Hello,

We sell programming kits to schools and parents, and have them made under contract. Next year we want to add a small tracked robot car with an owl's face, which children from ten up screw together, program and take apart again. We expect to sell 20,000 a year. It should leave the factory at no more than 38 euros, boxed parts included.

It has to fit our classroom tray, 260 mm long, 200 mm wide and 190 mm high, and weigh no more than 1.2 kg ready to run. On a level floor it should reach 0.3 m/s. It should also climb a 15 degree ramp, turn on the spot, and pass over a 10 mm cable without touching it between the tracks. We would like it to drive stood up on its tail too. Use is indoors and dry.

The lessons need it to follow a printed line for two hours on one charge, notice an obstacle 200 mm ahead, and show simple pictures and letters on its face. A child will lean a hand on top of the body behind the face, so allow 50 N there.

It must work with what schools already own. That means our construction set (M4 holes on an 8 mm grid), our plug-in sensor cables (RJ25, six contacts, with one port left spare), and toy bricks with 4.8 mm studs on an 8 mm grid, of which it carries 0.1 kg. The lessons are written for a Nano-type controller module. Charging and programming are by micro USB, and the supply is 7.4 V, rechargeable.

Children must not be able to reach the cells without a tool, and the finished robot has to pass the electric toy standard, IEC 62115.

How you build it is up to you. Please tell us plainly where you fall short.

Regards,
Product manager, classroom kits

## Design

**What the floor and the children ask**

I plan on 1.0 kg plus 0.1 kg of bricks, so 10.8 N. A 15° ramp takes 2.8 N, and I allow 1.1 N for rolling. Turning on the spot drags the tracks sideways. No rollers stand between the wheels, so the weight rests under the axles, 75 mm from the middle. At a friction of 0.8 that is 0.8 × 10.8 × 0.075 = 0.65 N m, or 4.4 N in each track at 147 mm between track centres.

The 50 N hand sits about 40 mm behind the front axle. About three quarters of it goes there, so with the robot's own weight the front axles carry about 43 N.

**Tracks: links or a belt**

An endless moulded belt of this length, 500 mm, needs a ring mould about 160 mm across, and a torn belt is scrap. Short links need one small mould, and a child can replace one. I take 20 links a side at 25 mm pitch, in TPU for grip, on 1.5 mm steel pins.

Eight links make a turn of the wheel, so it advances 200 mm. Six pitches between the axles give a 150 mm wheelbase. A seventh would bring the robot with its tail to 252 mm, close to the tray's 260, and make turning harder.

The wheels are 57.2 mm acetal mouldings with 88 fine teeth, eleven to a link. Guide horns pass both faces of the wheel. A closed track therefore cannot slip on sideways, and each one is pinned round its wheels.

**Who keeps the tracks tight**

A sliding idler with a jacking screw is the usual answer. It adds slotted parts and screws on both sides, and a setting for children to get wrong. At 38 euros I would rather let the body do it.

The nose is folded square, which puts the axles 155.7 mm apart. The tracks draw them to 150 mm and lean the nose by 5.5°. I estimate 6 N in each of the four runs, and 3.5 to 8.5 N over the tolerances of folds and links.

At 8.5 N, 34 N acts 28 mm below the two nose tabs, each 10 × 2 mm. Their tapped holes leave 6 mm of width, which gives 34 × 28 / (2 × 4) = 119 MPa. The hand load, 32 mm from the holes and with no help from the tracks, gives 43 × 32 / 8 = 172 MPa. The 5052-H32 sheet yields near 190 MPa. That leaves little, so the tabs must become wider.

**One folded body**

A flat deck on pillars would need separate brackets for face, front beam and rear beam. One 2 mm sheet folds into deck, sides, hood, nose and tabs, 90 mm wide, with M4 threads tapped straight into it.

At 20,000 a year a progressive die pays. It pierces, trims and taps the blank and folds the three small tabs; the other folds follow on a press brake. Holes that a bend would pull oval are drilled afterwards.

Two identical beams, 96 × 24 × 8 mm, hang below on spacers. They are sawn from extruded 6063 bar and drilled and tapped on the 8 mm grid, so they also take the schools' own parts. The idler plates and the tail's T plate are stamped 6061.

**Drives and axles**

| Case, per motor | Torque |
|---|---|
| 15° ramp with rolling | 3.9 / 2 × 0.032 = 0.06 N m |
| Turning on the spot with rolling | (4.4 + 0.6) × 0.032 = 0.16 N m |
| Gearmotor, rated / stall | 0.15 / 0.45 N m |

A bought 25 mm gearmotor with a 78:1 gearbox covers the ramp. Turning slightly exceeds its rated torque, for which its fuse is sized, so a stronger motor and fuse must be worked out. The present motor's 110 rpm idle speed gives 0.37 m/s. The two motors lie end to end under the rear beam, on stamped and painted steel angles.

The wheel is a push fit on the shaft's two flats. These press the acetal with about 12 MPa at rated torque and 37 at stall.

Each idler turns on a brass sleeve clamped by an M3 screw. Half the front axle load, 21.5 N, and two runs at 8.5 N add up to 27 N at right angles. At the plate, 18.5 mm away, this bends the screw's 2.4 mm core to about 380 MPa. I therefore specify class 8.8, which yields at 640 and so leaves 260 MPa for the clamping tension.

**Face, floor and obstacles**

A 16 × 8 LED matrix behind tinted acrylic shows letters and pictures. The panel is laser-cut, since it is a plain outline. For obstacles I prefer ultrasound to infrared, because dark surfaces hardly reflect infrared; the two round cans also serve as the owl's eyes.

Three infrared reflex sensors read the line. Their board hangs on 20 mm standoffs, which leaves 12.1 mm under the lowest sensor. Standoffs of 25 mm would bring the sensors closer to the line, but leave only 7 mm and catch the cable.

**Controller and battery**

The controller board carries the Nano-type module, two motor bridges and four RJ25 jacks, one of them spare. It sits between two clear PC shells so that children can see it. Four M4 screws pass through lid, board and tray into standoffs. The lid carries eight brick studs on a plinth above the rest of the roof.

Two 1,500 mAh pouch cells and a charger board are screwed shut in a flame-retardant ABS box under the deck. The charging socket (not in the model yet), the switch, a light pipe, the lead and a tongue on the lid close its openings. All these shells are moulded, with draft.

**Standing on the tail**

A 10 mm steel ball in an acetal holder stands on the T plate behind the body. Tipped back about 80°, the robot rests on the rear of its tracks and on the ball, 67 mm apart. A moulded seat behind the ball takes its load.

**Leads**

Three flat sensor cables and both motor leads go down through two rounded windows in the deck. The sensor cables run forward under the hood, the motor leads back to the motors. Tumbling takes the burr off the edges, but each rebuild drags the leads over them, and bare metal would still wear the insulation. Moulded acetal trim therefore snaps into both windows from above. It leaves 11.9 × 17.9 mm, so an RJ25 plug of 9.7 × 9.2 mm passes with 8 mm beside it for the leads already there.

The battery lead comes up through a slot in the deck and plugs in at the rear. If red and black wore through in the slot they would short the pack, so 80 mm of heat-shrink tube covers both, from beside the box to near the plug. With it the lead measures about 4 × 2.4 mm, in a slot 4.8 mm wide. Trim would narrow the slot to 3.2 mm and stop the 4.1 mm plug. The tube is shrunk on before the plug is fitted; the model draws only the cores.

**Order of assembly**

1. Trim round the deck's two windows. Then rear beam, brackets and motors. The second motor swings in past the first.
2. Both face cables through the nose's window, since their plugs cannot pass once the matrix is on. Then the face.
3. Battery box, front beam, line sensor and tail.
4. Controller, lid and plugs.
5. Idler plates. Then each track, already pinned round its wheels on a fixture, slides on while the nose is sprung back.

For service, the lid comes off with four screws and the battery box with two, once its lead and the line sensor's cable are unplugged.

**Check against the brief**

| Target | Verdict |
|---|---|
| 260 × 200 × 190 mm | Met: 227 × 178 × 165 |
| 1.2 kg | Estimated 1.0 kg; to be weighed |
| 0.3 m/s | 0.37 at idle; to be tested with track friction |
| 15° ramp, turn on the spot | Torque suffices for the ramp; turning takes 0.16 of 0.15 N m rated, so it stays open; grip to be tested |
| Pass over 10 mm | Met: 12.1 mm |
| Drive on its tail | To be tested; the centre of mass must lie between the contacts |
| Follow a line for two hours | Allows 0.75 A on average; run time and reading from 12 mm to be tested |
| Obstacle at 200 mm | To be tested |
| Pictures and letters | Met: 128 LEDs |
| 50 N behind the face | In the middle, 172 MPa in the tabs and 380 in the axle screw by calculation; at a corner one screw reaches about 510 and one tab takes more, so wider tabs and a thicker axle are to be worked out and tested |
| M4 grid, RJ25 with a spare, Nano type, micro USB, 7.4 V | Met: M4 at multiples of 8 mm, 3 of 4 jacks used, ATmega328P, 2 × 3.7 V; charging stays open: its micro USB socket is still to be modelled, and takes only a short plug, see below |
| Bricks, 0.1 kg | Studs fit the grid, in two rows 16 mm apart; grip to be tested |
| Cells behind a tool | Met: four screws |
| IEC 62115 | To be tested |
| Built and rebuilt from age ten | To be tried with children; the kit must include the track fixture, and the sheet's M4 threads must outlast the rebuilds |
| 38 euros | Not costed, to be priced before release; the single folded body, absent tensioners, shared beams and one link mould serve it |

Weak spots still open:
- Track tension varies more than twofold and cannot be adjusted; if slack tracks jump, a tensioner must be added.
- Springing the nose back may take a second pair of hands; the kit needs a strap for it.
- Without encoders, straight running depends on matched motors, until the program corrects it by gyro.
- A stalled motor trips its resettable fuse and needs a pause. Can your lessons bear that?
- The charging plug has only about 33 mm between box and track, so it needs a short grip; such a cable must go in the kit.

design.py (build123d, millimetres) builds the pieces and their assembly, and ends with product, the parts list, where each made piece names the folder of its shop programs. Its other words: bodies: what moves as one, the first standing still; joins: how the copies of a body hold; joints: a tree, each at 0 in the pose drawn; loops: pins that close a linkage; rolls: how it runs on the floor; cables: drawn only; order: each copy with the way it comes from, and how far; show: about six seconds of the product at work; slack: loose by nature, but captive; along: threaded on before the wire is fixed; yearly: how many are made in a year; spec: the ratings, loads, sizes and flows of such a product; turn: leaves its place by turning; drives: what moves each axis; tools: tool points with their payload. Part 1 of 3:

FILE: design.py
"""Tracked owl-face teaching robot: folded body, two gearmotors, two link tracks, face, controller and battery."""
import functools
import math

from build123d import *

# x runs to the robot's left, y to its rear. Deck sizes start at the foot of the hood, on top of the deck;
# nose sizes start on the front face, at the height of the deck.

# ---- Construction grid and fasteners
GRID = 8
M4, M3, M2_5 = 4, 3, 2.5
PITCH = {M4: 0.7, M3: 0.5, M2_5: 0.45}
M4_CLEAR, M3_CLEAR = 4.2, 3.2
TAPPING_PILOT, TAPPING_CLEAR = 1.7, 2.4  # for 2.2 tapping screws
PAN_HEAD = {M4: (7, 2.6), M3: (5.5, 2), M2_5: (4.5, 1.7)}  # JIS B 1111: diameter, height
BINDING_HEAD = (6.3, 1.9)  # JIS B 1111, M3
NUT = {M4: (7, 3.2), M3: (5.5, 2.4)}  # ISO 4032: across flats, height
SPACER_D, SHORT_SPACER, LONG_SPACER, AXLE_SPACER = 7, 5, 15, 7
FACE_WASHER, FACE_SPACER = 1, 2  # nylon, behind and before the matrix: its copper stays off the nose, and the panel off its LEDs
STANDOFF_AF = {M4: 6, M3: 4.7}
LINE_STANDOFF, CASE_STANDOFF, BATTERY_STANDOFF, STANDOFF_STUD, STANDOFF_TAP = 20, 10, 23, 6, 8

# ---- Body
SHEET = 2
BEND_R = 2  # one thickness, the least that 5052 bears
FOLD = SHEET + BEND_R
RELIEF = 2
BODY_HALF, DECK_FRONT, DECK_REAR, SIDE_DEPTH = 45, 1, 102.5, 31
HOOD_DEPTH, HOOD_TOP = 30, 20
# The body is the tracks' spring. Its nose is folded square, with the axles 155.7 apart, and the tracks draw it back by this angle.
# It gives 0.95 mm for each newton in the four runs, so each carries 6 N, and 3.5 to 8.5 N if folds and links are 2.5 mm off.
# That is 50 MPa in the nose's tabs
NOSE_RAKE = 5.5
RISER_HALF, RISER_SHOULDER, RISER_NOTCH = 34, 4.5, (39, 6)
RISER_TANGENT = BEND_R * math.tan(math.radians(90 - NOSE_RAKE) / 2)
DECK_WINDOW_AT, DECK_WINDOW, DECK_WINDOW_R = (29, 20.5), (13.5, 19.5), 3
TRIM_T, TRIM_LIP, TRIM_PLAY = 0.8, 2, 0.05  # trim in both windows, which keeps the leads off the metal
TRIM_BEAD = (0.4, 8, 0.2)  # radius, length, and reach under the sheet
DECK_SLOT, DECK_SLOT_W = [(28.5, 37.5), (21.5, 44.5), (21.5, 86.5), (28.5, 93.5)], 4.8
DECK_SPARE_HOLES, DECK_SPARE_D = [(0, 31.5), (0, 92)], 2
CASE_HOLES = [(s * x, y) for x, y in ((12, 14.5), (31, 80.5)) for s in (1, -1)]
BATTERY_Y, BATTERY_SPAN = 46, 78
BATTERY_HOLES = [(0, BATTERY_Y + s * BATTERY_SPAN / 2) for s in (-1, 1)]
EAR = [(104.5, -5.5), (110, 2), (132, 1.2), (133, -19.6), (112.5, -SIDE_DEPTH)]
EAR_AT, EAR_TILT = (119.3, -11.9), 15
VENT_AT, VENT_PITCH, VENT_SIZE, VENT_TILT = (17, -17.6), 7.6, (14.4, 3.2), -53
SIDE_ROW_Z, SIDE_HOLES, SIDE_SLOT = -19, [(62, M4_CLEAR), (73.5, 10.5)], (41.5, 8.5, 5.5)
SIDE_PAIR_Y, SIDE_PAIR = 52, 17.5
REAR_HALF, REAR_TAB_HALF, REAR_TAB_Z, REAR_TAB_END = 37, 13, -32.5, 87.8  # rear wall and its tab
HOOD_HOLES, HOOD_HOLE_D = [(s * x, y) for x, y in ((37, 7), (37, 23), (8, 22)) for s in (1, -1)], 3.5
NOSE_WINDOW_HALF, NOSE_WINDOW_BACK, NOSE_WINDOW_LOW, NOSE_WINDOW_NICK = 12.5, 16.5, 5, (13.5, 9)
NOSE_STEP, NOSE_PRONG, NOSE_TAB_Z, NOSE_TAB_END = (31, -18), (18, 26.5), -27.5, 12
NOSE_TAB_W, NOSE_TAB_HOLE_Y, FACE_Z = 10, 7, -1.5
NOSE_TAB_EDGES = (GRID - NOSE_TAB_W / 2, GRID + NOSE_TAB_W / 2)
BEAK_Z, BEAK_SIZE = -5.5, (6, 7)
CHEEK_BACK, CHEEK_TOP, CHEEK_BOTTOM, CHEEK_R = 27.5, 17.5, -32, 11
ROSETTE_AT, ROSETTE_D, ROSETTE_HOLE_D = (14.5, -16.4), 8, 3.5

# ---- Beams, plates and brackets
BEAM_L, BEAM_W, BEAM_H = 12 * GRID, 3 * GRID, GRID
BEAM_PLAIN = [(x * GRID, y * GRID) for x in (-1, 1) for y in (-1, 1)]
BEAM_TAPPED = [(x * GRID, y * GRID) for x in (-5, -3, 3, 5) for y in (-1, 1)]
BEAM_CROSS = [x * GRID for x in (-4, -2, 0, 2, 4)]
BEAM_END_TAP, BEAM_END_DRILL, M4_CORE, BEAM_CHAMFER, BEAM_MOUTH = 10.5, 12, 3.3, 0.3, 4.8
PLATE_T, PLATE_R = 2, 2
BRACKET_T, BRACKET_W, BRACKET_L, BRACKET_X, BRACKET_DROP = 1.5, 25, 30, 49, 18
BRACKET_HOLES = [(x - BRACKET_X, y) for x, y in BEAM_TAPPED if x > 0]
BRACKET_EYE_AT, BRACKET_EYE_D = (4 * GRID - BRACKET_X, 0), 8

# ---- Gearmotor: 25 mm face with two M3 at 17, boss 7, shaft 5 with two flats and a pilot
MOTOR_D, MOTOR_CAN_D, GEARBOX_L, MOTOR_L, MOTOR_SCREWS, MOTOR_BOSS = 25, 24.4, 22, 42, 17, (7, 2.5)
SHAFT_D, SHAFT_L, SHAFT_INSIDE, SHAFT_TAP = 5, 25.5, 8, 6.5
SHAFT_FLATS, SHAFT_FLAT_L = 3.7, 10.5  # from the tip; the flats' edges press the wheel with 12 MPa at rated torque, 37 at stall
SHAFT_PILOT_D, SHAFT_PILOT_L = 3.5, 3.5
MOTOR_SEAMS, MOTOR_SEAM, MOTOR_VENTS, MOTOR_VENT_D = (2.5, GEARBOX_L + 0.3), (0.5, 0.3), 14, 2
MOTOR_TAP, MOTOR_TAG = 4.5, (9, 2.5)

# ---- Wheels and tracks
TRACK_X, LINK_PITCH, LINK_W, RUN_PITCHES, WRAP = 73.5, 25, 31, 6, 45
WHEELBASE = RUN_PITCHES * LINK_PITCH
PIN_RADIUS = LINK_PITCH / 2 / math.tan(math.radians(WRAP / 2))  # from the axle to the pin line of a seated link
KNUCKLE_R, TONGUE_W, LINK_PLAY = 3.2, 13.6, 0.25
LINK_SWING = (-90, 65)  # from straight: back, and inward until the horns meet
PIN_D, PIN_L, PIN_TIGHT, PIN_FREE = 1.5, 30, 1.3, 1.7
PIN_TAKE_UP = (PIN_FREE - PIN_D) / 2  # the free bore lies inward by this, so that the taut track keeps its pitch
LINK_BORES = [(-LINK_PITCH / 2, PIN_TIGHT, LINK_W), (LINK_PITCH / 2 - PIN_TAKE_UP, PIN_FREE, TONGUE_W)]  # y, diameter, length
CLEAT_END, CLEAT_SLOPE, TONGUE_LEAD, MOUTH_ANGLE = 10.6, 23, (0.5, 1.2), 60
TREAD_GROOVE, TREAD_FLOOR, LINK_HOLE_D = (8, 11.4), -1, 3.6
PIP_D, PIP_H, PIP_PITCH, PIP_Y = 2.6, 0.6, 8.3, 7.6
HORN_X = 4.4
HORN_SECTIONS = [(1.2, 0, 5.6, 5, 6.4), (9.6, 0.4, 5.2, 1.8, 2.2)]  # root and tip: height, set-back, y, across, along
RIB_HEIGHTS, RIB_TIP, RIB_FLANK = (0.5, 0.8, 1, 1, 1, 1, 1, 0.8, 0.5), 0.6, 19  # the outer ribs are lower, to swing into the teeth
WHEEL_R, WHEEL_W, WHEEL_TEETH, TOOTH_DEPTH, TOOTH_GAP = 28.6, 8, 88, 1.1, (1.5, 0.7)
POCKET_D, OUTER_POCKET_D, RIM_POCKET_D, RIM_POCKET_AT, WHEEL_WEB = 6.8, 5.4, 4.2, (22.4, 8.8), 2
HUB_D, HUB_TIP_D, HUB_END, RECESS_D = 8.4, 8, -10.8, 7.2
DRIVE_SEAT, IDLER_SEAT = 1.5, 0.7  # floor of the recess for the screw head
BUSH_BORE, BUSH_D, BUSH_FLANGE_T = 3.2, 4, 0.4  # flanged tube 4 x 0.4
BUSH_L, BUSH_FLANGE_D = 12.4, 8  # one sleeve through the idler, which leaves it 0.5 of end play
PLATE_BUSH_L, PLATE_BUSH_FLANGE_D = 2.2, 6.5  # centres the axle in the plate's hole and seats its nut
IDLER_BORE = BUSH_D + 0.2
IDLER_WAIST = (HUB_END + IDLER_SEAT) / 2
DRAFT, BORE_DRAFT, LEAD_IN = 1, 0.6, 0.3
SOCKET_TAPER = 0.07  # a push fit: the drive wheel's socket is this much over the shaft at its mouth, and as much under it at its floor

# ---- Face and line sensor; v is measured up from a board's screws
BOARD_T, BOARD_HOLE, PANEL_T, FACE_RISE = 1.6, 4.3, 2.5, 38
PANEL = dict(half=43, low=-4.4, corner=6, shoulder=37.5, ear=(30.3, 46), notch=(22.5, 40.3), crown=42.8)
MATRIX = dict(half=40.3, low=-4, corner=4, shoulder=31, ear=(29.5, 38.2), notch=(22.5, 32.5), crown=34)
LED_COUNT, LED_PITCH, LED_LOW = (16, 8), (4, 3.5), 5.6
OWL_CHEEK = [(0, 0.6), (3, -3), (8, -5.4), (15, -6), (22, -4), (27.5, 1.5), (29.3, 9), (27.5, 20.5), (22.8, 29.1)]
OWL_BROW, OWL_TIP, OWL_CROWN = (27.8, 31.6), (30.4, 38.6), 30.2
EYE_X, EYE_V, CAN_D, CAN_L, CAN_MOUTH, MESH_DEPTH = 14.5, 15.4, 16, 12, 12.8, 1.2
MATRIX_JACK_V, OWL_JACK_V = 23.65, 9  # the matrix jack's mouth opens up through the hood; the owl's jack opens to the rear
LINE_HALF, LINE_FRONT, LINE_BACK, LINE_STEM_HALF, LINE_STEM_END = 24, -8.7, 6.7, 8.5, 28
REFLEX_X, REFLEX_SIZE = 20.5, (4.9, 6.4, 6)

# ---- RJ25 (6P6C) jack and plug, pin headers
JACK_W, JACK_L, JACK_ABOVE, JACK_FLOOR, LOW_JACK_FLOOR, JACK_DEEP = 13, 14, 10.9, 3.6, 2, 11
PLUG_W, PLUG_H, PLUG_L, PLUG_PLAY, LATCH_W, LATCH_TAIL = 9.65, 6.6, 14, 0.1, 6, 3
HEADER_PITCH, HEADER_PIN, HEADER_Z, HEADER_REACH = 2.54, 0.64, 2.8, (4, 10)
MOTOR_PLUG = (13, 5.2, 5.2)
XH_SOCKET, XH_PLUG = (9.9, 7.4, 6.1), (7.75, 5.7, 4.1)  # JST XH, two poles
XH_PITCH, XH_PINS, XH_OVERHANG = 2.5, 7.6, 1.4

# ---- Controller, in the deck's x and y; heights from the top of its board
CONTROL_HALF, CONTROL_FRONT, CONTROL_REAR, CONTROL_CORNER = 35, 7.5, 96.5, 9
JACK_X, JACK_Y = 35.4, (28.6, 43.6)
HEADER_X, SERVO_Y, MOTOR_PORT_Y = 22, 11.8, 18.3
NANO_AT, NANO_SIZE, NANO_ROWS = (-13, 61.3), (43.2, 17.8), 15.24
SOCKET_STRIP_H, PIN_STRIP_H = 8.5, 2.5
NANO_Z = SOCKET_STRIP_H + PIN_STRIP_H
USB_SOCKET, USB_ROOM = (5.4, 7.5, 2.7), (11.5, 9.2)  # micro USB, and the room for its largest grip, 10.6 x 8.5
IMU_AT, IMU_SIZE, IMU_Z = (12.2, 38.5), (15.6, 20.5), 2.5
RADIO_AT, RADIO_SIZE = (24.5, 61.5), (19.6, 15)
ANTENNA_L, ANTENNA_ROOM = 5.8, 2  # the radio's outer end: the board has no copper under it or this far beside it
BUZZER_AT, BUZZER_D, BUZZER_H = (18.5, 80), 12, 8.5
POWER_X, MODE_X, RESET_X, BATTERY_PORT_X, UPLOAD_X, USB_X = -29.5, 29.5, 21.5, -18.5, -3, 11
BUTTON, BUTTON_STALK, RESET_BUTTON, RESET_STALK = (7, 7, 7), (3.5, 9), (3.5, 7, 3.5), (1.8, 4.5)
SLIDER, SLIDER_KNOB, SLIDER_TRAVEL = (6.5, 12.5, 5), (5, 3, 3), 3
CASE_WALL, TRAY_H, CASE_DRAFT, CASE_EDGE_R = 1.6, 5.6, 1.5, 2.4
CASE_PLAN = [(0, 2.3), (18, 3), (31, 6.4), (38.3, 14.5), (41.3, 25), (39.6, 38), (38, 50), (39.4, 64), (41.8, 80), (40.6, 91), (37.6, 99.6)]
ROOF_X = (0, 14, 30, 46)
ROOF_ROWS = [(-2, 8.4, 8.2, 6.6, 3.5), (14, 13.5, 13.5, 14.6, 12), (28, 17, 17.1, 18.4, 16.6), (44, 18.3, 18.4, 19.4, 17.6),
             (62, 18.5, 18.7, 19.6, 17.9), (82, 18.3, 18.5, 19.5, 17.9), (104, 16.6, 16.8, 18.2, 16.8)]  # y, then the height at each ROOF_X
PLINTH_HALF, PLINTH_Y, PLINTH_Z = 12, (36.5, 86), 20.1  # above all of the roof, so that a wide brick seats
STUD_D, STUD_H, STUD_Y = 4.8, 1.8, 69  # toy brick studs, 4.8 at a pitch of 8
CREASES, CREASE_W, CREASE_H = [((21.5, 11), (24.6, 23), (25.6, 38)), ((30.5, 11.5), (35.3, 19), (37, 27)), ((5.6, 19), (6.2, 24), (6, 29))], 1.6, 0.6
WELL_D, WELL_FLOOR, TRAY_BOSS_D = 7.6, 2, 8.5
JACK_WINDOW, PORT_WINDOW = (11.6, 14.6), (14.4, 13.6, 6.4)
NANO_BAY_W, NANO_BAY_X = 14, -34.4  # a bay in the lid's shoulder, open above, for the programming plug
NANO_BAY_Z = NANO_Z + BOARD_T + (USB_SOCKET[2] - USB_ROOM[1]) / 2
REAR_WINDOWS = [(POWER_X, 5, 6.5), (BATTERY_PORT_X, 8.6, 7), (UPLOAD_X, 9, 5.5), (USB_X, USB_ROOM[0], (USB_SOCKET[2] + USB_ROOM[1]) / 2),
                (RESET_X, 3.4, 3.6), (MODE_X, 5, 6.5)]
TRAY_RIB = (76, 1.4, 0.6)
FLOOR_RIBS, FLOOR_RIB = [((-32, 72), (6, 72)), ((-18.5, 51), (-18.5, 69)), ((18.5, 51), (18.5, 69))], (1, 0.8)
TRAY_HOLE_AT, TRAY_HOLE_D = (7, 80.5), 3.5

# ---- Battery box, from the middle of its rim
BOX_L, BOX_W, BOX_H, BOX_WALL, BOX_R, BOX_RECESS = 82, 49, 20, 1.6, 4, (26, 5.7)
BOX_LID_T, BOX_EAR, BOX_SCREWS, BOX_BOSS_D, BOX_PILOT = 2, 3.8, (42, 75), 4.6, 10
CELL, CELL_Y, CELL_TAPE = (34, 51.5, 8), -7.3, (4.5, 3.6)  # 803450 pouch
CHARGER, CHARGER_AT, CHARGER_Z, CHARGER_PEGS, PEG_D = (44.2, 13.4, 1.2), (0, 26.4), -16.6, [(-13, 4.6), (13, -4.6)], 1.8
CHARGER_PADS = {"out": [(6.8, -4.9), (9.6, -4.9)], "cells": [(-5, -4.9), (-7.8, -4.9), (-10.6, -4.9), (-13.4, -4.9)],
                "thermistor": [(-8, 1.2), (-10.8, 1.2)]}  # plus first
CHARGER_TOP_Z = CHARGER_Z + CHARGER[2]
# The pack is shut: the socket's shell covers its window, the switch its slot, and a light pipe fills the lamp's hole.
BOX_PORT, BOX_PORT_WALL = (7.6, 2.6), 0.8  # the wall is thinned under the plug's grip
BOX_PORT_Z = CHARGER_TOP_Z + USB_SOCKET[2] / 2
LAMP_D, LAMP_L, LAMP_Y, LAMP_HEAD, LAMP_RIB = 2, 3.5, 18, (2.8, 0.5), 0.08
PACK_SWITCH, PACK_KNOB, PACK_TRAVEL, PACK_SWITCH_X, KNOB_PLAY = (4.4, 8.6, 4.7), (4, 2, 2), 2, -22.5, 0.2  # its knob stands 2.2 out of the wall
THERMISTOR, THERMISTOR_Y = (3.6, 18, 0.5), 4  # film type, taped on the upper cell
BOX_LEAD = (14, 3.1, 1.2)  # place, width, depth: the lid pinches the lead's insulation

# ---- Tail ball, for running upright
BALL_D, BALL_PLAY, BALL_AT = 10, 0.25, (15, 21)
HOLDER_HALF, HOLDER_BASE, HOLDER_WALL, HOLDER_WINDOW = 18, (-7.5, 5.5, 2.6), 2.6, 7
BAR_W, BAR_Z, CUP_D, CUP_TOP = 5, (16, 22), 15.4, 23.7
SEAT_T, SEAT_D, SEAT_SPIGOT, SEAT_SCREWS, SEAT_PILOT = 2, 15, (10.3, 1.8), 22, 5.1  # plate behind the ball, which takes its load

# ---- Places that follow from the sizes
NOSE_ON_DECK = Rot(NOSE_RAKE, 0, 0) * Pos(0, -HOOD_DEPTH, 0)
FRONT_BEAM = Vector(0, NOSE_TAB_HOLE_Y - GRID, NOSE_TAB_Z - LONG_SPACER - BEAM_H / 2)
IDLER = FRONT_BEAM + (0, -3 * GRID, -GRID)
IDLER_ON_DECK = (NOSE_ON_DECK * Pos(IDLER)).position
REAR_BEAM_Z = REAR_TAB_Z - SHORT_SPACER - BEAM_H / 2
MOTOR_Z = REAR_BEAM_Z - BEAM_H / 2 - BRACKET_DROP
DECK_PITCH = math.degrees(math.asin((IDLER_ON_DECK.Z - MOTOR_Z) / WHEELBASE))
MOTOR_Y = IDLER_ON_DECK.Y + WHEELBASE * math.cos(math.radians(DECK_PITCH))
AXLE_Z = PIN_RADIUS + KNUCKLE_R + PIP_H
DECK = Pos(0, -WHEELBASE / 2, AXLE_Z) * Rot(DECK_PITCH, 0, 0) * Pos(-IDLER_ON_DECK)
NOSE = DECK * NOSE_ON_DECK
MOTOR_X = BRACKET_X - BRACKET_T
PLATE_X = BEAM_L / 2 + SHORT_SPACER
SIDES = (1, -1)
PAIR = [(s * GRID, 0) for s in SIDES]
LOW = (Align.CENTER, Align.CENTER, Align.MIN)
HIGH = (Align.CENTER, Align.CENTER, Align.MAX)


def both_sides(points):
    """A half outline from the centre line outward and back, closed by its mirror image."""
    return [*points, *((-x, y) for x, y in reversed(points) if x)]


def outline(points, radii=None):
    """A polygon that faces +z, with a radius at the corners that radii names by their place."""
    area = sum(a[0] * b[1] - b[0] * a[1] for a, b in zip(points, [*points[1:], points[0]]))
    with BuildSketch() as shape:
        Polygon(*(points if area > 0 else points[::-1]), align=None)
        for corner, radius in (radii or {}).items():
            fillet(shape.vertices().sort_by_distance((*corner, 0))[0], radius)
    return shape.sketch


def mirrored(radii):
    return {(s * x, y): radius for (x, y), radius in radii.items() for s in SIDES}


# ---------------------------------------------------------------- Sheet metal
def bend(plane, start, end, angle, thickness, radius):
    """The curved metal beyond the edge start-end of a panel, to its right; a positive angle folds up."""
    a, b = (plane.from_local_coords((*p, 0)) for p in (start, end))
    down = plane.z_dir * -thickness
    section = Face(Wire.make_polygon([a, b, b + down, a + down]))
    centre = a + plane.z_dir * (radius if angle > 0 else -thickness - radius)
    with BuildPart() as curve:
        revolve(section, Axis(centre, (a - b) * angle), abs(angle))
    return curve.part


def deck_panel():
    flat, rear = BODY_HALF - FOLD, DECK_REAR - FOLD
    notch_x, notch_y = RISER_NOTCH
    half = [(RISER_HALF, RISER_TANGENT), (RISER_HALF, notch_y), (notch_x, notch_y), (notch_x, DECK_FRONT), (flat, DECK_FRONT),
            (flat, DECK_REAR - 1), (REAR_HALF + RELIEF, DECK_REAR - 1), (REAR_HALF + RELIEF, rear - 1), (REAR_HALF, rear - 1), (REAR_HALF, rear)]
    with BuildSketch() as deck:
        add(outline(both_sides(half), mirrored({half[1]: 1.5, half[2]: 1.5})))
        for s in SIDES:
            with Locations((s * DECK_WINDOW_AT[0], DECK_WINDOW_AT[1])):
                RectangleRounded(*DECK_WINDOW, DECK_WINDOW_R, mode=Mode.SUBTRACT)
            for (x0, y0), (x1, y1) in zip(DECK_SLOT, DECK_SLOT[1:]):
                SlotCenterPoint((s * (x0 + x1) / 2, (y0 + y1) / 2), (s * x1, y1), DECK_SLOT_W, mode=Mode.SUBTRACT)
        with Locations(*DECK_SPARE_HOLES):
            Circle(DECK_SPARE_D / 2, mode=Mode.SUBTRACT)
    return deck.sketch


def side_panel():
    corners = [(DECK_FRONT, -FOLD), (DECK_REAR - 1, -FOLD), (DECK_REAR - 1, EAR[0][1]), *EAR, (DECK_FRONT, -SIDE_DEPTH)]
    with BuildSketch() as side:
        add(outline(corners, {corner: 2 for corner in corners[4:]}))
        with Locations(VENT_AT), GridLocations(VENT_PITCH, 0, 3, 1):
            SlotOverall(*VENT_SIZE, rotation=VENT_TILT, mode=Mode.SUBTRACT)
        with Locations((SIDE_SLOT[0], SIDE_ROW_Z)):
            SlotOverall(*SIDE_SLOT[1:], mode=Mode.SUBTRACT)
        for y, d in SIDE_HOLES:
            with Locations((y, SIDE_ROW_Z)):
                Circle(d / 2, mode=Mode.SUBTRACT)
        with Locations((SIDE_PAIR_Y, SIDE_ROW_Z)), GridLocations(0, SIDE_PAIR, 1, 2):
            Circle(M3_CLEAR / 2, mode=Mode.SUBTRACT)
        with Locations(Location(EAR_AT, EAR_TILT)):
            SlotCenterToCenter(2 * GRID, M4_CLEAR, mode=Mode.SUBTRACT)
            with GridLocations(GRID, 2 * GRID, 3, 2):
                Circle(M3_CLEAR / 2, mode=Mode.SUBTRACT)
    return side.sketch


def rear_panel():
    root = REAR_TAB_Z + FOLD
    half = [(REAR_HALF, -FOLD), (REAR_HALF, -SIDE_DEPTH), (REAR_TAB_HALF + RELIEF, -SIDE_DEPTH), (REAR_TAB_HALF + RELIEF, root + 1),
            (REAR_TAB_HALF, root + 1), (REAR_TAB_HALF, root)]
    return outline(both_sides(half), mirrored({half[1]: 4, half[2]: 1}))


def tab_panel(x, half, root, end):
    tips = [(x + half, end), (x - half, end)]
    return outline([(x - half, root), (x + half, root), *tips], dict.fromkeys(tips, 2))


def riser_panel():
    half = [(RISER_HALF, RISER_TANGENT), (RISER_HALF, RISER_SHOULDER), (BODY_HALF, RISER_SHOULDER), (BODY_HALF, HOOD_TOP - FOLD)]
    return outline(both_sides(half), mirrored({half[1]: 1, half[2]: 1.5}))


def hood_panel():
    half = [(0, NOSE_WINDOW_BACK), (NOSE_WINDOW_HALF, NOSE_WINDOW_BACK), (NOSE_WINDOW_HALF, FOLD), (BODY_HALF, FOLD), (BODY_HALF, HOOD_DEPTH - FOLD)]
    with BuildSketch() as hood:
        add(outline(both_sides(half[1:]), mirrored({half[1]: 3, half[3]: 2})))
        with Locations(*((s * NOSE_WINDOW_NICK[0], NOSE_WINDOW_NICK[1]) for s in SIDES)):
            Circle(HOOD_HOLE_D / 2, mode=Mode.SUBTRACT)
    return hood.sketch


def front_panel():
    flat, top, root = BODY_HALF - FOLD, HOOD_TOP - FOLD, NOSE_TAB_Z + FOLD
    (inner, outer), foot = NOSE_TAB_EDGES, NOSE_TAB_Z + 1
    half = [(NOSE_WINDOW_HALF, NOSE_WINDOW_LOW), (NOSE_WINDOW_HALF, top), (flat - 1, top), (flat - 1, top - 1), (flat, top - 1), (flat, NOSE_STEP[1]),
            NOSE_STEP, (NOSE_PRONG[1], foot), (NOSE_PRONG[0], foot), (NOSE_PRONG[0], root + 0.5), (outer, root + 0.5), (outer, root),
            (inner, root), (inner, root + 0.5)]
    wide, high = BEAK_SIZE
    beak = [(0, BEAK_Z - high / 2), (wide / 2, BEAK_Z), (0, BEAK_Z + high / 2), (-wide / 2, BEAK_Z)]
    with BuildSketch() as front:
        add(outline(both_sides(half), mirrored({half[0]: 3, NOSE_STEP: 3, half[7]: 2, half[8]: 1, half[9]: 1})))
        add(outline(beak, dict.fromkeys(beak, 1)), mode=Mode.SUBTRACT)
    return front.sketch


def cheek_panel():
    root = HOOD_TOP - FOLD - 1  # relief where the two bends meet
    corners = [(FOLD, root), (FOLD + 1, root), (FOLD + 1, CHEEK_TOP), (CHEEK_BACK, CHEEK_TOP), (CHEEK_BACK, CHEEK_BOTTOM), (FOLD, CHEEK_BOTTOM)]
    with BuildSketch() as cheek:
        add(outline(corners, {corners[3]: 2.5, corners[4]: CHEEK_R, corners[5]: CHEEK_R - 3}))
        with Locations(ROSETTE_AT):
            Circle(ROSETTE_D / 2, mode=Mode.SUBTRACT)
    return cheek.sketch


@functools.cache
def body_panels():
    """Each flat of the body: its plane, on the outer face, and its sketch."""
    def nose(origin, x, z):
        return Plane(NOSE_ON_DECK * Plane(origin, x, z).location)

    side, cheek = side_panel(), cheek_panel()
    return {
        "deck": (Plane.XY, deck_panel()),
        "left side": (Plane.YZ.offset(BODY_HALF), side),
        "right side": (Plane((-BODY_HALF, 0, 0), (0, -1, 0), (-1, 0, 0)), side.mirror(Plane.YZ)),
        "rear": (Plane((0, DECK_REAR, 0), (-1, 0, 0), (0, 1, 0)), rear_panel()),
        "rear tab": (Plane((0, 0, REAR_TAB_Z), (-1, 0, 0), (0, 0, -1)), tab_panel(0, REAR_TAB_HALF, DECK_REAR - FOLD, REAR_TAB_END)),
        "riser": (nose((0, HOOD_DEPTH, 0), (-1, 0, 0), (0, 1, 0)), riser_panel()),
        "hood": (nose((0, 0, HOOD_TOP), (1, 0, 0), (0, 0, 1)), hood_panel()),
        "front": (nose((0, 0, 0), (1, 0, 0), (0, -1, 0)), front_panel()),
        "left cheek": (nose((BODY_HALF, 0, 0), (0, 1, 0), (1, 0, 0)), cheek),
        "right cheek": (nose((-BODY_HALF, 0, 0), (0, -1, 0), (-1, 0, 0)), cheek.mirror(Plane.YZ)),
        "left tab": (nose((0, 0, NOSE_TAB_Z), (-1, 0, 0), (0, 0, -1)), tab_panel(-GRID, NOSE_TAB_W / 2, FOLD, NOSE_TAB_END)),
        "right tab": (nose((0, 0, NOSE_TAB_Z), (-1, 0, 0), (0, 0, -1)), tab_panel(GRID, NOSE_TAB_W / 2, FOLD, NOSE_TAB_END)),
    }


def body_bends():
    """Parent, child, the stretches of the parent's edge that are bent, and the angle."""
    flat, top, root = BODY_HALF - FOLD, HOOD_TOP - FOLD, NOSE_TAB_Z + FOLD
    rear, rear_root, (inner, outer) = DECK_REAR - FOLD, REAR_TAB_Z + FOLD, NOSE_TAB_EDGES
    return [
        ("front", "left tab", [((inner, root), (outer, root))], -90),
        ("front", "right tab", [((-outer, root), (-inner, root))], -90),
        ("rear", "rear tab", [((-REAR_TAB_HALF, rear_root), (REAR_TAB_HALF, rear_root))], -90),
        ("front", "left cheek", [((flat, NOSE_STEP[1]), (flat, top - 1))], -90),
        ("front", "right cheek", [((-flat, top - 1), (-flat, NOSE_STEP[1]))], -90),
        ("hood", "front", [((1 - flat, FOLD), (-NOSE_WINDOW_HALF, FOLD)), ((NOSE_WINDOW_HALF, FOLD), (flat - 1, FOLD))], -90),
        ("riser", "hood", [((BODY_HALF, top), (-BODY_HALF, top))], -90),
        ("deck", "riser", [((-RISER_HALF, RISER_TANGENT), (RISER_HALF, RISER_TANGENT))], 90 - NOSE_RAKE),
        ("deck", "rear", [((REAR_HALF, rear), (-REAR_HALF, rear))], -90),
        ("deck", "left side", [((flat, DECK_FRONT), (flat, DECK_REAR - 1))], -90),
        ("deck", "right side", [((-flat, DECK_REAR - 1), (-flat, DECK_FRONT))], -90),
    ]


def body_holes():
    """Panel, places on it, diameter, and whether they are tapped. M4 in the bare sheet strips at 2.5 kN, three times a hand-tight screw's pull."""
    def rosette(s):
        return [(s * (ROSETTE_AT[0] + GRID * math.cos(k * math.pi / 4)), ROSETTE_AT[1] + GRID * math.sin(k * math.pi / 4)) for k in range(8)]

    return [("deck", CASE_HOLES, M4, True), ("deck", BATTERY_HOLES, M3, True),
            ("rear tab", [(x, MOTOR_Y - GRID) for x, _ in PAIR], M4, True),
            ("front", [(x, FACE_Z) for x, _ in PAIR], M4, True),
            ("left tab", [(-GRID, NOSE_TAB_HOLE_Y)], M4, True), ("right tab", [(GRID, NOSE_TAB_HOLE_Y)], M4, True),
            ("hood", HOOD_HOLES, HOOD_HOLE_D, False),
            ("left cheek", rosette(1), ROSETTE_HOLE_D, False), ("right cheek", rosette(-1), ROSETTE_HOLE_D, False)]


def make_body():
    panels = body_panels()
    with BuildPart() as body:
        for plane, sketch in panels.values():
            extrude(plane * sketch, SHEET, dir=-plane.z_dir)
        for parent, _, stretches, angle in body_bends():
            for start, end in stretches:
                add(bend(panels[parent][0], start, end, angle, SHEET, BEND_R))
        for name, places, d, _ in body_holes():
            with BuildSketch(panels[name][0]), Locations(*places):
                Circle(d / 2)
            extrude(amount=-SHEET, mode=Mode.SUBTRACT)
    return body.part


def bracket_panels():
    fold, half = 2 * BRACKET_T, BRACKET_W / 2
    with BuildSketch() as flange:
        tips = [(-BRACKET_L, half), (-BRACKET_L, -half)]
        add(outline([(-fold, -half), (-fold, half), *tips], dict.fromkeys(tips, PLATE_R)))
        with Locations(*BRACKET_HOLES):
            Circle(M4_CLEAR / 2, mode=Mode.SUBTRACT)
        with Locations(BRACKET_EYE_AT):
            Circle(BRACKET_EYE_D / 2, mode=Mode.SUBTRACT)
    with BuildSketch() as leg:
        with Locations((0, -BRACKET_DROP)):
            Rectangle(BRACKET_W, BRACKET_DROP - fold, align=(Align.CENTER, Align.MIN))
            Circle(half)
            Circle(BRACKET_EYE_D / 2, mode=Mode.SUBTRACT)
            with GridLocations(MOTOR_SCREWS, 0, 2, 1):
                Circle(M3_CLEAR / 2, mode=Mode.SUBTRACT)
    return {"flange": (Plane.XY, flange.sketch), "leg": (Plane.YZ, leg.sketch)}


BRACKET_BEND = ("flange", "leg", [((-2 * BRACKET_T, -BRACKET_W / 2), (-2 * BRACKET_T, BRACKET_W / 2))], -90)


def make_motor_bracket():
    with BuildPart() as bracket:
        for plane, sketch in bracket_panels().values():
            extrude(plane * sketch, BRACKET_T, dir=-plane.z_dir)
        add(bend(Plane.XY, *BRACKET_BEND[2][0], BRACKET_BEND[3], BRACKET_T, BRACKET_T))
    return bracket.part


def make_idler_plate():
    with BuildPart() as plate:
        with BuildSketch():
            RectangleRounded(6 * GRID, 3 * GRID, PLATE_R)
            with GridLocations(GRID, GRID, 6, 3):
                Circle(M4_CLEAR / 2, mode=Mode.SUBTRACT)
        extrude(amount=PLATE_T)
    return plate.part


def make_t_plate():
    half = [(2.5 * GRID, -GRID / 2), (2.5 * GRID, GRID / 2), (1.5 * GRID, GRID / 2), (1.5 * GRID, 3.5 * GRID)]
    with BuildPart() as plate:
        with BuildSketch():
            add(outline(both_sides(half), mirrored(dict.fromkeys(half, PLATE_R))))
            with GridLocations(GRID, GRID, 3, 4, align=(Align.CENTER, Align.MIN)):
                Circle(M4_CLEAR / 2, mode=Mode.SUBTRACT)
            with GridLocations(4 * GRID, 0, 2, 1):
                Circle(M4_CLEAR / 2, mode=Mode.SUBTRACT)
        extrude(amount=PLATE_T)
    return plate.part


def make_beam():
    ends = [Plane((s * BEAM_L / 2, 0, 0), (0, 1, 0), (s, 0, 0)) for s in SIDES]
    with BuildPart() as beam:
        Box(BEAM_L, BEAM_W, BEAM_H)
        chamfer(beam.edges().filter_by(Axis.X), BEAM_CHAMFER)
        with Locations(*BEAM_PLAIN):
            Hole(M4_CLEAR / 2)
        with Locations(*BEAM_TAPPED):
            Hole(M4 / 2)
        with Locations(Plane.XZ), Locations(*((x, 0) for x in BEAM_CROSS)):
            Hole(M4 / 2)
        for end in ends:
            with Locations(end), Locations(*PAIR):
                Cylinder(M4 / 2, BEAM_END_TAP, align=HIGH, mode=Mode.SUBTRACT)
                Cylinder(M4_CORE / 2, BEAM_END_DRILL, align=HIGH, mode=Mode.SUBTRACT)
        mouths = [(Plane.XY.offset(BEAM_H / 2), BEAM_PLAIN + BEAM_TAPPED), (Plane.XZ.offset(BEAM_W / 2), [(x, 0) for x in BEAM_CROSS]), *((end, PAIR) for end in ends)]
        for face, places in mouths:
            with Locations(face), Locations(*places):
                Cone(1, BEAM_MOUTH / 2, BEAM_MOUTH / 2 - 1, align=HIGH, mode=Mode.SUBTRACT)
    return beam.part


def make_window_trim():
    """Lines a window of the deck, whose top is z = 0: a flange above, and a bead on each long side that snaps under the sheet."""
    wide, long = DECK_WINDOW
    radius, bead_l, reach = TRIM_BEAD
    with BuildPart() as trim:
        with BuildSketch():
            RectangleRounded(wide + 2 * TRIM_LIP, long + 2 * TRIM_LIP, DECK_WINDOW_R + TRIM_LIP)
        extrude(amount=TRIM_T)
        with BuildSketch():
            RectangleRounded(wide - 2 * TRIM_PLAY, long - 2 * TRIM_PLAY, DECK_WINDOW_R - TRIM_PLAY)
        extrude(amount=-SHEET - 1, taper=DRAFT)
        with Locations((0, 0, -SHEET - radius - TRIM_PLAY)), GridLocations(wide + 2 * (reach - radius), 0, 2, 1):
            Cylinder(radius, bead_l, rotation=(90, 0, 0))
        with BuildSketch(Plane.XY.offset(TRIM_T)):
            RectangleRounded(wide - 2 * TRIM_T, long - 2 * TRIM_T, DECK_WINDOW_R - TRIM_T)
        extrude(amount=-SHEET - 2, taper=-DRAFT, mode=Mode.SUBTRACT)
    return trim.part


# ---------------------------------------------------------------- Wheels and tracks
def wheel_pockets():
    """Places and diameters of the cored pockets."""
    grid = [(i * GRID, j * GRID) for i in range(-3, 4) for j in range(-3, 4) if 0 < i * i + j * j < 9]
    outer = [p for s in SIDES for p in ((s * 3 * GRID, 0), (0, s * 3 * GRID))]  # smaller, to leave a wall under the teeth
    a, b = RIM_POCKET_AT
    rim = [p for i in SIDES for j in SIDES for p in ((i * a, j * b), (i * b, j * a))]  # these keep the rim's wall even
    return [(grid, POCKET_D), (outer, OUTER_POCKET_D), (rim, RIM_POCKET_D)]


@functools.cache
def wheel_blank(seat):
    """The wheel about z, its outer face up, without its bore."""
    mouth, floor = TOOTH_GAP
    teeth = [Vector(r, w / 2).rotate(Axis.Z, k * 360 / WHEEL_TEETH) for k in range(WHEEL_TEETH)
             for r, w in ((WHEEL_R, -mouth), (WHEEL_R - TOOTH_DEPTH, -floor), (WHEEL_R - TOOTH_DEPTH, floor), (WHEEL_R, mouth))]
    depth, lean = (WHEEL_W - WHEEL_WEB) / 2, math.tan(math.radians(DRAFT))
    hub = -HUB_END - WHEEL_W / 2
    with BuildPart() as wheel:
        with BuildSketch():
            Polygon(*teeth, align=None)
        extrude(amount=WHEEL_W / 2, both=True)
        with Locations((0, 0, -WHEEL_W / 2)):
            Cone(HUB_TIP_D / 2, HUB_D / 2, hub, align=HIGH)
        for places, d in wheel_pockets():
            with Locations(Plane.XY.offset(WHEEL_WEB / 2), Plane.YX.offset(WHEEL_WEB / 2)), Locations(*places):
                Cone(d / 2 - depth * lean, d / 2, depth, align=LOW, mode=Mode.SUBTRACT)
        with Locations((0, 0, seat)):
            Cone(RECESS_D / 2 - depth * lean, RECESS_D / 2, WHEEL_W / 2 - seat, align=LOW, mode=Mode.SUBTRACT)
    return wheel.part


def shaft_section(grow):
    """The shaft across its two flats, larger by grow."""
    with BuildSketch() as section:
        Circle((SHAFT_D + grow) / 2)
        Rectangle(SHAFT_FLATS + grow, 2 * SHAFT_D, mode=Mode.INTERSECT)
    return section.sketch


def make_drive_wheel():
    shaft_end = MOTOR_X + SHAFT_L - TRACK_X
    with BuildPart() as wheel:
        add(wheel_blank(DRIVE_SEAT))
        for z, grow in ((HUB_END, SOCKET_TAPER + 2 * LEAD_IN), (HUB_END + LEAD_IN, SOCKET_TAPER), (shaft_end - SHAFT_PILOT_L + 0.1, -SOCKET_TAPER)):
            with BuildSketch(Plane.XY.offset(z)):
                add(shaft_section(grow))
        loft(ruled=True, mode=Mode.SUBTRACT)
        with Locations((0, 0, shaft_end)):
            Cylinder(SHAFT_PILOT_D / 2 + 0.02, SHAFT_PILOT_L, align=HIGH, mode=Mode.SUBTRACT)
        Hole(M2_5 / 2 + 0.1)
    return wheel.part


def make_idler_wheel():
    with BuildPart() as wheel:
        add(wheel_blank(IDLER_SEAT))
        with BuildSketch(Plane((0, 0, IDLER_WAIST), (1, 0, 0), (0, -1, 0))):
            half = IDLER_SEAT - IDLER_WAIST
            mouth = IDLER_BORE / 2 + half * math.tan(math.radians(BORE_DRAFT))
            upper = [(mouth, half - LEAD_IN), (mouth + LEAD_IN, half), (0, half)]
            add(outline([(IDLER_BORE / 2, 0), *upper, *((r, -z) for r, z in reversed(upper))]))
        revolve(axis=Axis.Z, mode=Mode.SUBTRACT)
    return wheel.part


def make_track_link():
    """Pins along x on z = 0, the tongue toward +y, the tread below and the wheel above."""
    pin, seat = LINK_PITCH / 2, WHEEL_R + 0.05
    shoulder = pin - KNUCKLE_R - LINK_PLAY
    (floor, mouth), (lead_x, lead_y), tip = TREAD_GROOVE, TONGUE_LEAD, pin + KNUCKLE_R
    with BuildPart() as link:
        with BuildSketch(Plane.YZ):
            SlotCenterToCenter(LINK_PITCH, 2 * KNUCKLE_R)
            with Locations((0, PIN_RADIUS)):
                Circle(seat, mode=Mode.SUBTRACT)
            add(outline(both_sides([(floor / 2, TREAD_FLOOR), (mouth / 2, -KNUCKLE_R)])), mode=Mode.SUBTRACT)
            rise = (tip - CLEAT_END) * math.tan(math.radians(CLEAT_SLOPE))
            for s in SIDES:  # the cleats slope down to the knuckles
                add(outline([(s * CLEAT_END, -KNUCKLE_R), (s * tip, -KNUCKLE_R), (s * tip, rise - KNUCKLE_R)]), mode=Mode.SUBTRACT)
        extrude(amount=LINK_W / 2, both=True)
        with BuildSketch():  # fork at one end, tongue at the other
            with Locations((0, -shoulder)):
                Rectangle(TONGUE_W + 2 * LINK_PLAY, LINK_PITCH, align=(Align.CENTER, Align.MAX))
            with Locations((0, shoulder)):
                Rectangle(2 * LINK_W, LINK_PITCH, align=(Align.CENTER, Align.MIN))
            add(outline(both_sides([(TONGUE_W / 2, shoulder), (TONGUE_W / 2, tip - lead_y), (TONGUE_W / 2 - lead_x, tip + 0.1)])), mode=Mode.SUBTRACT)
            with Locations(*PAIR):
                Circle(LINK_HOLE_D / 2)
        extrude(amount=2 * KNUCKLE_R, both=True, mode=Mode.SUBTRACT)
        with BuildSketch(Plane.YZ), Locations((0, PIN_RADIUS)):  # ribs that mesh with the wheel
            for k, high in enumerate(RIB_HEIGHTS):
                root = RIB_TIP / 2 + (high + 0.1) * math.tan(math.radians(RIB_FLANK))
                with PolarLocations(seat, 1, 270 + (k - len(RIB_HEIGHTS) // 2) * 360 / WHEEL_TEETH):
                    Polygon((0.1, -root), (0.1, root), (-high, RIB_TIP / 2), (-high, -RIB_TIP / 2), align=None)
        extrude(amount=HORN_X - 0.3, both=True)
        for i in SIDES:  # guide horns
            for j in SIDES:
                for z, back, y, across, along in HORN_SECTIONS:
                    with BuildSketch(Plane.XY.offset(z)), Locations((i * (HORN_X + back + across / 2), j * y)):
                        RectangleRounded(across, along, 0.6)
                loft()
        dome = (PIP_D ** 2 / 4 + PIP_H ** 2) / (2 * PIP_H)
        with Locations((0, 0, dome - KNUCKLE_R - PIP_H)), GridLocations(PIP_PITCH, 2 * PIP_Y, 4, 2):
            Sphere(dome, arc_size2=-20, align=None)
        for y, d, long in LINK_BORES:
            with Locations(*(Plane((s * long / 2, y, 0), z_dir=(s, 0, 0)) for s in SIDES)):
                CounterSinkHole(d / 2, d / 2 + LEAD_IN, long / 2, counter_sink_angle=MOUTH_ANGLE)
    return link.part


def link_places(side):
    """The twenty links of one track: bottom run, drive wheel, top run, idler."""
    run = [k * LINK_PITCH - WHEELBASE / 2 for k in range(RUN_PITCHES + 1)]
    wrap = range(WRAP, 180, WRAP)
    half = [*((y, 0) for y in run), *((run[-1], angle) for angle in wrap)]
    loop = [*half, *((-y, angle + 180) for y, angle in half)]
    return [Pos(side * TRACK_X, y, AXLE_Z) * Rot(angle, 0, 0) * Pos(0, 0, -PIN_RADIUS) for y, angle in loop]


# ---------------------------------------------------------------- Face and boards
def eared_outline(half, low, corner, shoulder, ear, notch, crown):
    """The shape that panel and matrix share: round below, two ears and a shallow crown above."""
    with BuildSketch() as shape:
        with BuildLine():
            right = [(half, low), (half, shoulder), ear, notch]
            Polyline(*((-x, y) for x, y in reversed(right)), *right)
            ThreePointArc(notch, (0, crown), (-notch[0], notch[1]))
        make_face()
        fillet(shape.vertices().group_by(Axis.Y)[0], corner)
        fillet(shape.vertices().filter_by_position(Axis.Y, shoulder - 1, ear[1] + 1), 1.5)
    return shape.sketch


def make_face_panel():
    with BuildPart() as panel:
        extrude(eared_outline(**PANEL), PANEL_T, dir=(0, 0, 1))
        with Locations((0, 0), (0, FACE_RISE)), Locations(*PAIR):
            Hole(M4_CLEAR / 2)
    return panel.part


def make_matrix_board():
    with BuildPart() as board:
        extrude(eared_outline(**MATRIX), BOARD_T, dir=(0, 0, 1))
        with Locations(*PAIR):
            Hole(BOARD_HOLE / 2)
    return board.part


def make_owl_board():
    with BuildPart() as board:
        with BuildSketch() as shape:
            with BuildLine():
                Spline(*OWL_CHEEK)
                ThreePointArc(OWL_CHEEK[-1], OWL_BROW, OWL_TIP)
                mirror(about=Plane.YZ)
                ThreePointArc(OWL_TIP, (0, OWL_CROWN), (-OWL_TIP[0], OWL_TIP[1]))
            make_face()
            fillet(shape.vertices().filter_by_position(Axis.Y, 0, OWL_TIP[1] + 1), 0.6)
        extrude(amount=BOARD_T, dir=(0, 0, 1))
        with Locations(*PAIR):
            Hole(BOARD_HOLE / 2)
    return board.part


def make_line_board():
    half = [(LINE_HALF, LINE_FRONT), (LINE_HALF, LINE_BACK), (LINE_STEM_HALF, LINE_BACK), (LINE_STEM_HALF, LINE_STEM_END)]
    with BuildPart() as board:
        extrude(outline(both_sides(half), mirrored(dict.fromkeys(half, 1))), BOARD_T)
        with Locations(*PAIR):
            Hole(BOARD_HOLE / 2)
    return board.part


def make_controller_board():
    half = [(CONTROL_HALF, CONTROL_FRONT), (CONTROL_HALF, CONTROL_REAR)]
    with BuildPart() as board:
        extrude(outline(both_sides(half), mirrored({half[0]: CONTROL_CORNER, half[1]: 1})), BOARD_T)
        with Locations(*CASE_HOLES):
            Hole(BOARD_HOLE / 2)
    return board.part


def make_charger_board():
    with BuildPart() as board:
        with BuildSketch():
            RectangleRounded(*CHARGER[:2], 1)
            with Locations(*CHARGER_PEGS):
                Circle(PEG_D / 2 + 0.1, mode=Mode.SUBTRACT)
        extrude(amount=CHARGER[2])
    return board.part


# ---------------------------------------------------------------- Controller case, parted on z = 0
def case_plan(inset, z):
    """The waisted plan of the case at height z, drawn in by inset."""
    _, rear = CASE_PLAN[-1]
    edge = Edge.make_spline([Vector(x, y, z) for x, y in [*((-x, y) for x, y in CASE_PLAN[:0:-1]), *CASE_PLAN]])
    steps = 2 * len(CASE_PLAN) + 8
    points = [edge @ (k / steps) + (edge % (k / steps)).rotate(Axis.Z, 90) * inset for k in range(steps + 1)]
    points[0].Y = points[-1].Y = rear - inset
    return Face(Wire([Edge.make_spline(points, parameters=list(range(steps + 1))), Edge.make_line(points[-1], points[0])]))


def case_prism(inset, z0, z1):
    lean = math.tan(math.radians(CASE_DRAFT))
    with BuildPart() as prism:
        loft([case_plan(inset + abs(z) * lean, z) for z in (z0, z1)], ruled=True)
    return prism.part


def under_roof(drop):
    """All that lies below the lid's saddle-shaped top, lowered by drop."""
    sections = []
    for y, *heights in ROOF_ROWS:
        right = [Vector(x, y, z - drop) for x, z in zip(ROOF_X, heights)]
        crown = [*(Vector(-p.X, y, p.Z) for p in right[:0:-1]), *right]
        feet = [crown[-1], Vector(ROOF_X[-1], y, -TRAY_H), Vector(-ROOF_X[-1], y, -TRAY_H), crown[0]]
        sections.append(Face(Wire([Edge.make_spline(crown, parameters=[p.X for p in crown]), *Wire.make_polygon(feet, close=False).edges()])))
    with BuildPart() as roof:
        loft(sections)
    return roof.part


@functools.cache
def lid_form(inset, z0=0):
    """The lid as a solid, smaller all round by inset."""
    with BuildPart() as form:
        add(case_prism(inset, z0, PLINTH_Z + 5))
        add(under_roof(inset), mode=Mode.INTERSECT)
        fillet(form.faces().sort_by(Axis.Z)[-1].edges(), CASE_EDGE_R - inset)
    return form.part

def notch(wide, high):
    """An opening that starts at the parting; a negative height goes down."""
    half = [(wide / 2 + abs(high) * math.tan(math.radians(DRAFT)), 0), (wide / 2, high)]
    return outline(both_sides(half), mirrored({half[1]: 1.5}))


def rear_notch(x, wide, high):
    with BuildPart() as opening:
        extrude(Plane.XZ.offset(-CASE_PLAN[-1][1] - 3) * Pos(x, 0) * notch(wide, high), 7, dir=(0, -1, 0))
    return opening.part


def tray_notch():
    return rear_notch(USB_X, USB_ROOM[0], (USB_SOCKET[2] - USB_ROOM[1]) / 2)


def lid_notches():
    """Openings for plugs and buttons."""
    reach = CASE_PLAN[4][0] + 4
    with BuildPart() as notches:
        for s in SIDES:
            outside = Plane.YZ.offset(s * reach)
            for y in JACK_Y:
                extrude(outside * Pos(y, 0) * notch(*JACK_WINDOW), reach - CONTROL_HALF + 1, dir=(-s, 0, 0))
            extrude(outside * Pos(PORT_WINDOW[0], 0) * notch(*PORT_WINDOW[1:]), reach - HEADER_X, dir=(-s, 0, 0))
        for window in REAR_WINDOWS:
            add(rear_notch(*window))
    return notches.part


def lid_bay():
    with BuildPart() as bay:
        with BuildSketch(Plane.XY.offset(NANO_BAY_Z)), Locations((NANO_BAY_X, NANO_AT[1])):
            RectangleRounded(NANO_BAY_W, NANO_BAY_W, 1, align=(Align.MAX, Align.CENTER))
        extrude(amount=PLINTH_Z, taper=-3 * DRAFT)
    return bay.part


def lid_plinth(inset):
    """The flat top that carries the studs, smaller all round by inset."""
    front, rear = PLINTH_Y
    half = [(PLINTH_HALF - inset, front + inset), (PLINTH_HALF - inset, rear - inset)]
    with BuildPart() as plinth:
        top = Plane.XY.offset(PLINTH_Z - inset) * outline(both_sides(half), mirrored({half[0]: 10 - inset, half[1]: 2.5 - inset}))
        extrude(top, -3.2, taper=-10 * DRAFT)
    return plinth.part


def lid_wells(grow, z0):
    """The four screw wells, wider by grow, from z0 up."""
    tall, lean = PLINTH_Z + 4, math.tan(math.radians(DRAFT))
    with BuildPart() as wells:
        with Locations((0, 0, z0)), Locations(*CASE_HOLES):
            Cone(WELL_D / 2 + grow, WELL_D / 2 + grow + tall * lean, tall, align=LOW)
    return wells.part


def make_case_lid():
    with BuildPart() as creases:
        with BuildSketch(Plane.XY.offset(PLINTH_Z + 2)):
            for s in SIDES:
                for arc in CREASES:
                    SlotArc(Edge.make_three_point_arc(*((s * x, y) for x, y in arc)), CREASE_W)
        extrude(amount=-PLINTH_Z, dir=(0, 0, 1))
        add(under_roof(-CREASE_H), mode=Mode.INTERSECT)
    with BuildPart() as room:
        add(lid_form(CASE_WALL, -1))
        add(lid_plinth(CASE_WALL))
        add(lid_wells(CASE_WALL - 0.2, 0), mode=Mode.SUBTRACT)
    with BuildPart() as lid:
        add(lid_form(0))
        add(creases.part)
        add(lid_plinth(0))
        with Locations((0, STUD_Y, PLINTH_Z)), GridLocations(2 * GRID, GRID, 2, 4):
            Cylinder(STUD_D / 2, STUD_H, align=LOW)
        add(room.part, mode=Mode.SUBTRACT)
        add(lid_wells(0, WELL_FLOOR), mode=Mode.SUBTRACT)
        with Locations(*CASE_HOLES):
            Cylinder(BOARD_HOLE / 2, 3 * WELL_FLOOR, mode=Mode.SUBTRACT)
        add(lid_notches(), mode=Mode.SUBTRACT)
        add(lid_bay(), mode=Mode.SUBTRACT)
    return lid.part


def make_case_tray():
    rib_y, rib_w, rib_h = TRAY_RIB
    floor = CASE_WALL - TRAY_H
    with BuildPart() as room:
        add(case_prism(CASE_WALL, 0, floor))
        fillet(room.faces().sort_by(Axis.Z)[0].edges(), CASE_WALL / 2)
    with BuildPart() as tray:
        add(case_prism(0, 0, -TRAY_H))
        fillet(tray.faces().sort_by(Axis.Z)[0].edges(), CASE_WALL)
        with BuildSketch(), Locations((0, rib_y)):
            Rectangle(2 * (CASE_PLAN[8][0] + rib_h), rib_w)
        extrude(amount=floor, taper=DRAFT)
        add(room.part, mode=Mode.SUBTRACT)
        add(tray_notch(), mode=Mode.SUBTRACT)
        with Locations((0, 0, floor)), Locations(*CASE_HOLES):
            Cone(TRAY_BOSS_D / 2, TRAY_BOSS_D / 2 - 0.2, -floor - BOARD_T, align=LOW)
            Hole(BOARD_HOLE / 2)
        with BuildSketch(Plane.XY.offset(floor)):
            for start, end in FLOOR_RIBS:
                SlotCenterPoint(((start[0] + end[0]) / 2, (start[1] + end[1]) / 2), end, FLOOR_RIB[0])
        extrude(amount=FLOOR_RIB[1])
        with Locations(TRAY_HOLE_AT):
            Hole(TRAY_HOLE_D / 2)
    return tray.part


# ---------------------------------------------------------------- Battery box
def box_plan(inset):
    wide, deep = BOX_RECESS
    with BuildSketch() as plan:
        RectangleRounded(BOX_W - 2 * inset, BOX_L - 2 * inset, BOX_R - inset)
        with GridLocations(0, BOX_L, 1, 2):
            RectangleRounded(wide + 2 * inset, 2 * (deep + inset), 1.5 + inset, mode=Mode.SUBTRACT)
    return plan.sketch


def box_prism(inset, depth):
    with BuildPart() as prism:
        loft([box_plan(inset), Pos(0, 0, -depth) * box_plan(inset + depth * math.tan(math.radians(DRAFT)))], ruled=True)
    return prism.part


def box_side(z):
    """Where the outside of a side wall lies at height z."""
    return BOX_W / 2 + z * math.tan(math.radians(DRAFT))


def box_ports(reach):
    """Openings in the left wall: the charging socket's window in its recess, and the lamp's hole."""
    inside = box_side(BOX_PORT_Z) - BOX_WALL
    with BuildPart() as ports:
        with BuildSketch(Plane.YZ.offset(inside + BOX_PORT_WALL)), Locations((CHARGER_AT[1], BOX_PORT_Z)):
            RectangleRounded(*USB_ROOM, 1.5)
        extrude(amount=reach)
        with BuildSketch(Plane.YZ.offset(inside - 0.3)):
            with Locations((CHARGER_AT[1], BOX_PORT_Z)):
                RectangleRounded(*BOX_PORT, 0.6)
            with Locations((LAMP_Y, BOX_PORT_Z)):
                Circle(LAMP_D / 2)
        extrude(amount=reach)
    return ports.part


def knob_slot(z, play):
    """Width, at height z, of the slot in the right wall down which the switch's knob comes."""
    floor = CHARGER_TOP_Z + (PACK_SWITCH[2] - PACK_KNOB[2]) / 2
    return PACK_KNOB[1] + PACK_TRAVEL + 2 * (KNOB_PLAY - play + (z - floor) * math.tan(math.radians(DRAFT)))


def box_knob_slot():
    with BuildPart() as slot:
        for z in (CHARGER_TOP_Z + (PACK_SWITCH[2] - PACK_KNOB[2]) / 2 - KNOB_PLAY, 0):
            with BuildSketch(Plane.XY.offset(z)), Locations((-box_side(z), CHARGER_AT[1])):
                Rectangle(4 * BOX_WALL, knob_slot(z, 0))
        loft()
    return slot.part


def box_lead_notch():
    y, wide, deep = BOX_LEAD
    with BuildPart() as opening:
        with Locations((BOX_W / 2, y, 0)):
            Box(4 * BOX_WALL, wide, deep, align=HIGH)
    return opening.part


def make_battery_box():
    floor = BOX_WALL - BOX_H
    with BuildPart() as bosses:  # they fill the corners
        with BuildSketch(), GridLocations(BOX_SCREWS[0] + BOX_BOSS_D, BOX_SCREWS[1] + BOX_BOSS_D, 2, 2):
            RectangleRounded(2 * BOX_BOSS_D, 2 * BOX_BOSS_D, BOX_BOSS_D / 2)
        extrude(amount=floor, taper=-BORE_DRAFT)
    with BuildPart() as room:
        add(box_prism(BOX_WALL, -floor))
        add(bosses.part, mode=Mode.SUBTRACT)
        fillet(room.faces().sort_by(Axis.Z)[0].edges(), 0.5)
    with BuildPart() as box:
        add(box_prism(0, BOX_H))
        chamfer(box.faces().sort_by(Axis.Z)[0].edges(), 0.6)
        add(room.part, mode=Mode.SUBTRACT)
        with GridLocations(*BOX_SCREWS, 2, 2):
            Cone(TAPPING_PILOT / 2 - 0.05, TAPPING_PILOT / 2 + 0.05, BOX_PILOT, align=HIGH, mode=Mode.SUBTRACT)
        with Locations((*CHARGER_AT, floor)), Locations(*CHARGER_PEGS):
            Cylinder(PEG_D, CHARGER_Z - floor, align=LOW)
            Cylinder(PEG_D / 2, CHARGER_Z - floor + CHARGER[2] - 0.1, align=LOW)
        add(box_ports(4), mode=Mode.SUBTRACT)
        add(box_knob_slot(), mode=Mode.SUBTRACT)
        add(box_lead_notch(), mode=Mode.SUBTRACT)
    return box.part


def make_battery_lid():
    wide, deep = BOX_RECESS
    with BuildPart() as lid:
        with BuildSketch():
            add(box_plan(0))
            for s in SIDES:
                root, tip = s * (BOX_L / 2 - deep / 2), s * (BATTERY_SPAN / 2 + BOX_EAR)
                with BuildLine():
                    ThreePointArc((-wide / 2, root), (0, tip), (wide / 2, root))
                    Polyline((wide / 2, root), (wide / 2, 0), (-wide / 2, 0), (-wide / 2, root))
                make_face()
            with GridLocations(0, BATTERY_SPAN, 1, 2):
                Circle(M3_CLEAR / 2, mode=Mode.SUBTRACT)
            with GridLocations(*BOX_SCREWS, 2, 2):
                Circle(TAPPING_CLEAR / 2, mode=Mode.SUBTRACT)
        extrude(amount=BOX_LID_T, dir=(0, 0, 1))
        with Locations(CHARGER_AT), Locations(*CHARGER_PEGS):  # posts that hold the board down
            Cone(1.3, 1.6, -CHARGER_TOP_Z, align=HIGH)
        tip = CHARGER_TOP_Z + (PACK_SWITCH[2] + PACK_KNOB[2]) / 2 + KNOB_PLAY
        for z, thick in ((0, BOX_WALL + 0.3), (tip, BOX_WALL - 0.2)):  # a tongue shuts the slot above the knob
            with BuildSketch(Plane.XY.offset(z)), Locations((-box_side(z), CHARGER_AT[1])):
                Rectangle(thick, knob_slot(z, 0.1), align=(Align.MIN, Align.CENTER))
        loft()
    return lid.part


# ---------------------------------------------------------------- Tail ball
def holder_underside():
    """The line, across y and z, on which the holder's mould parts."""
    return [(HOLDER_BASE[1], 0), (HOLDER_BASE[1] + 1.5, BAR_Z[0])]
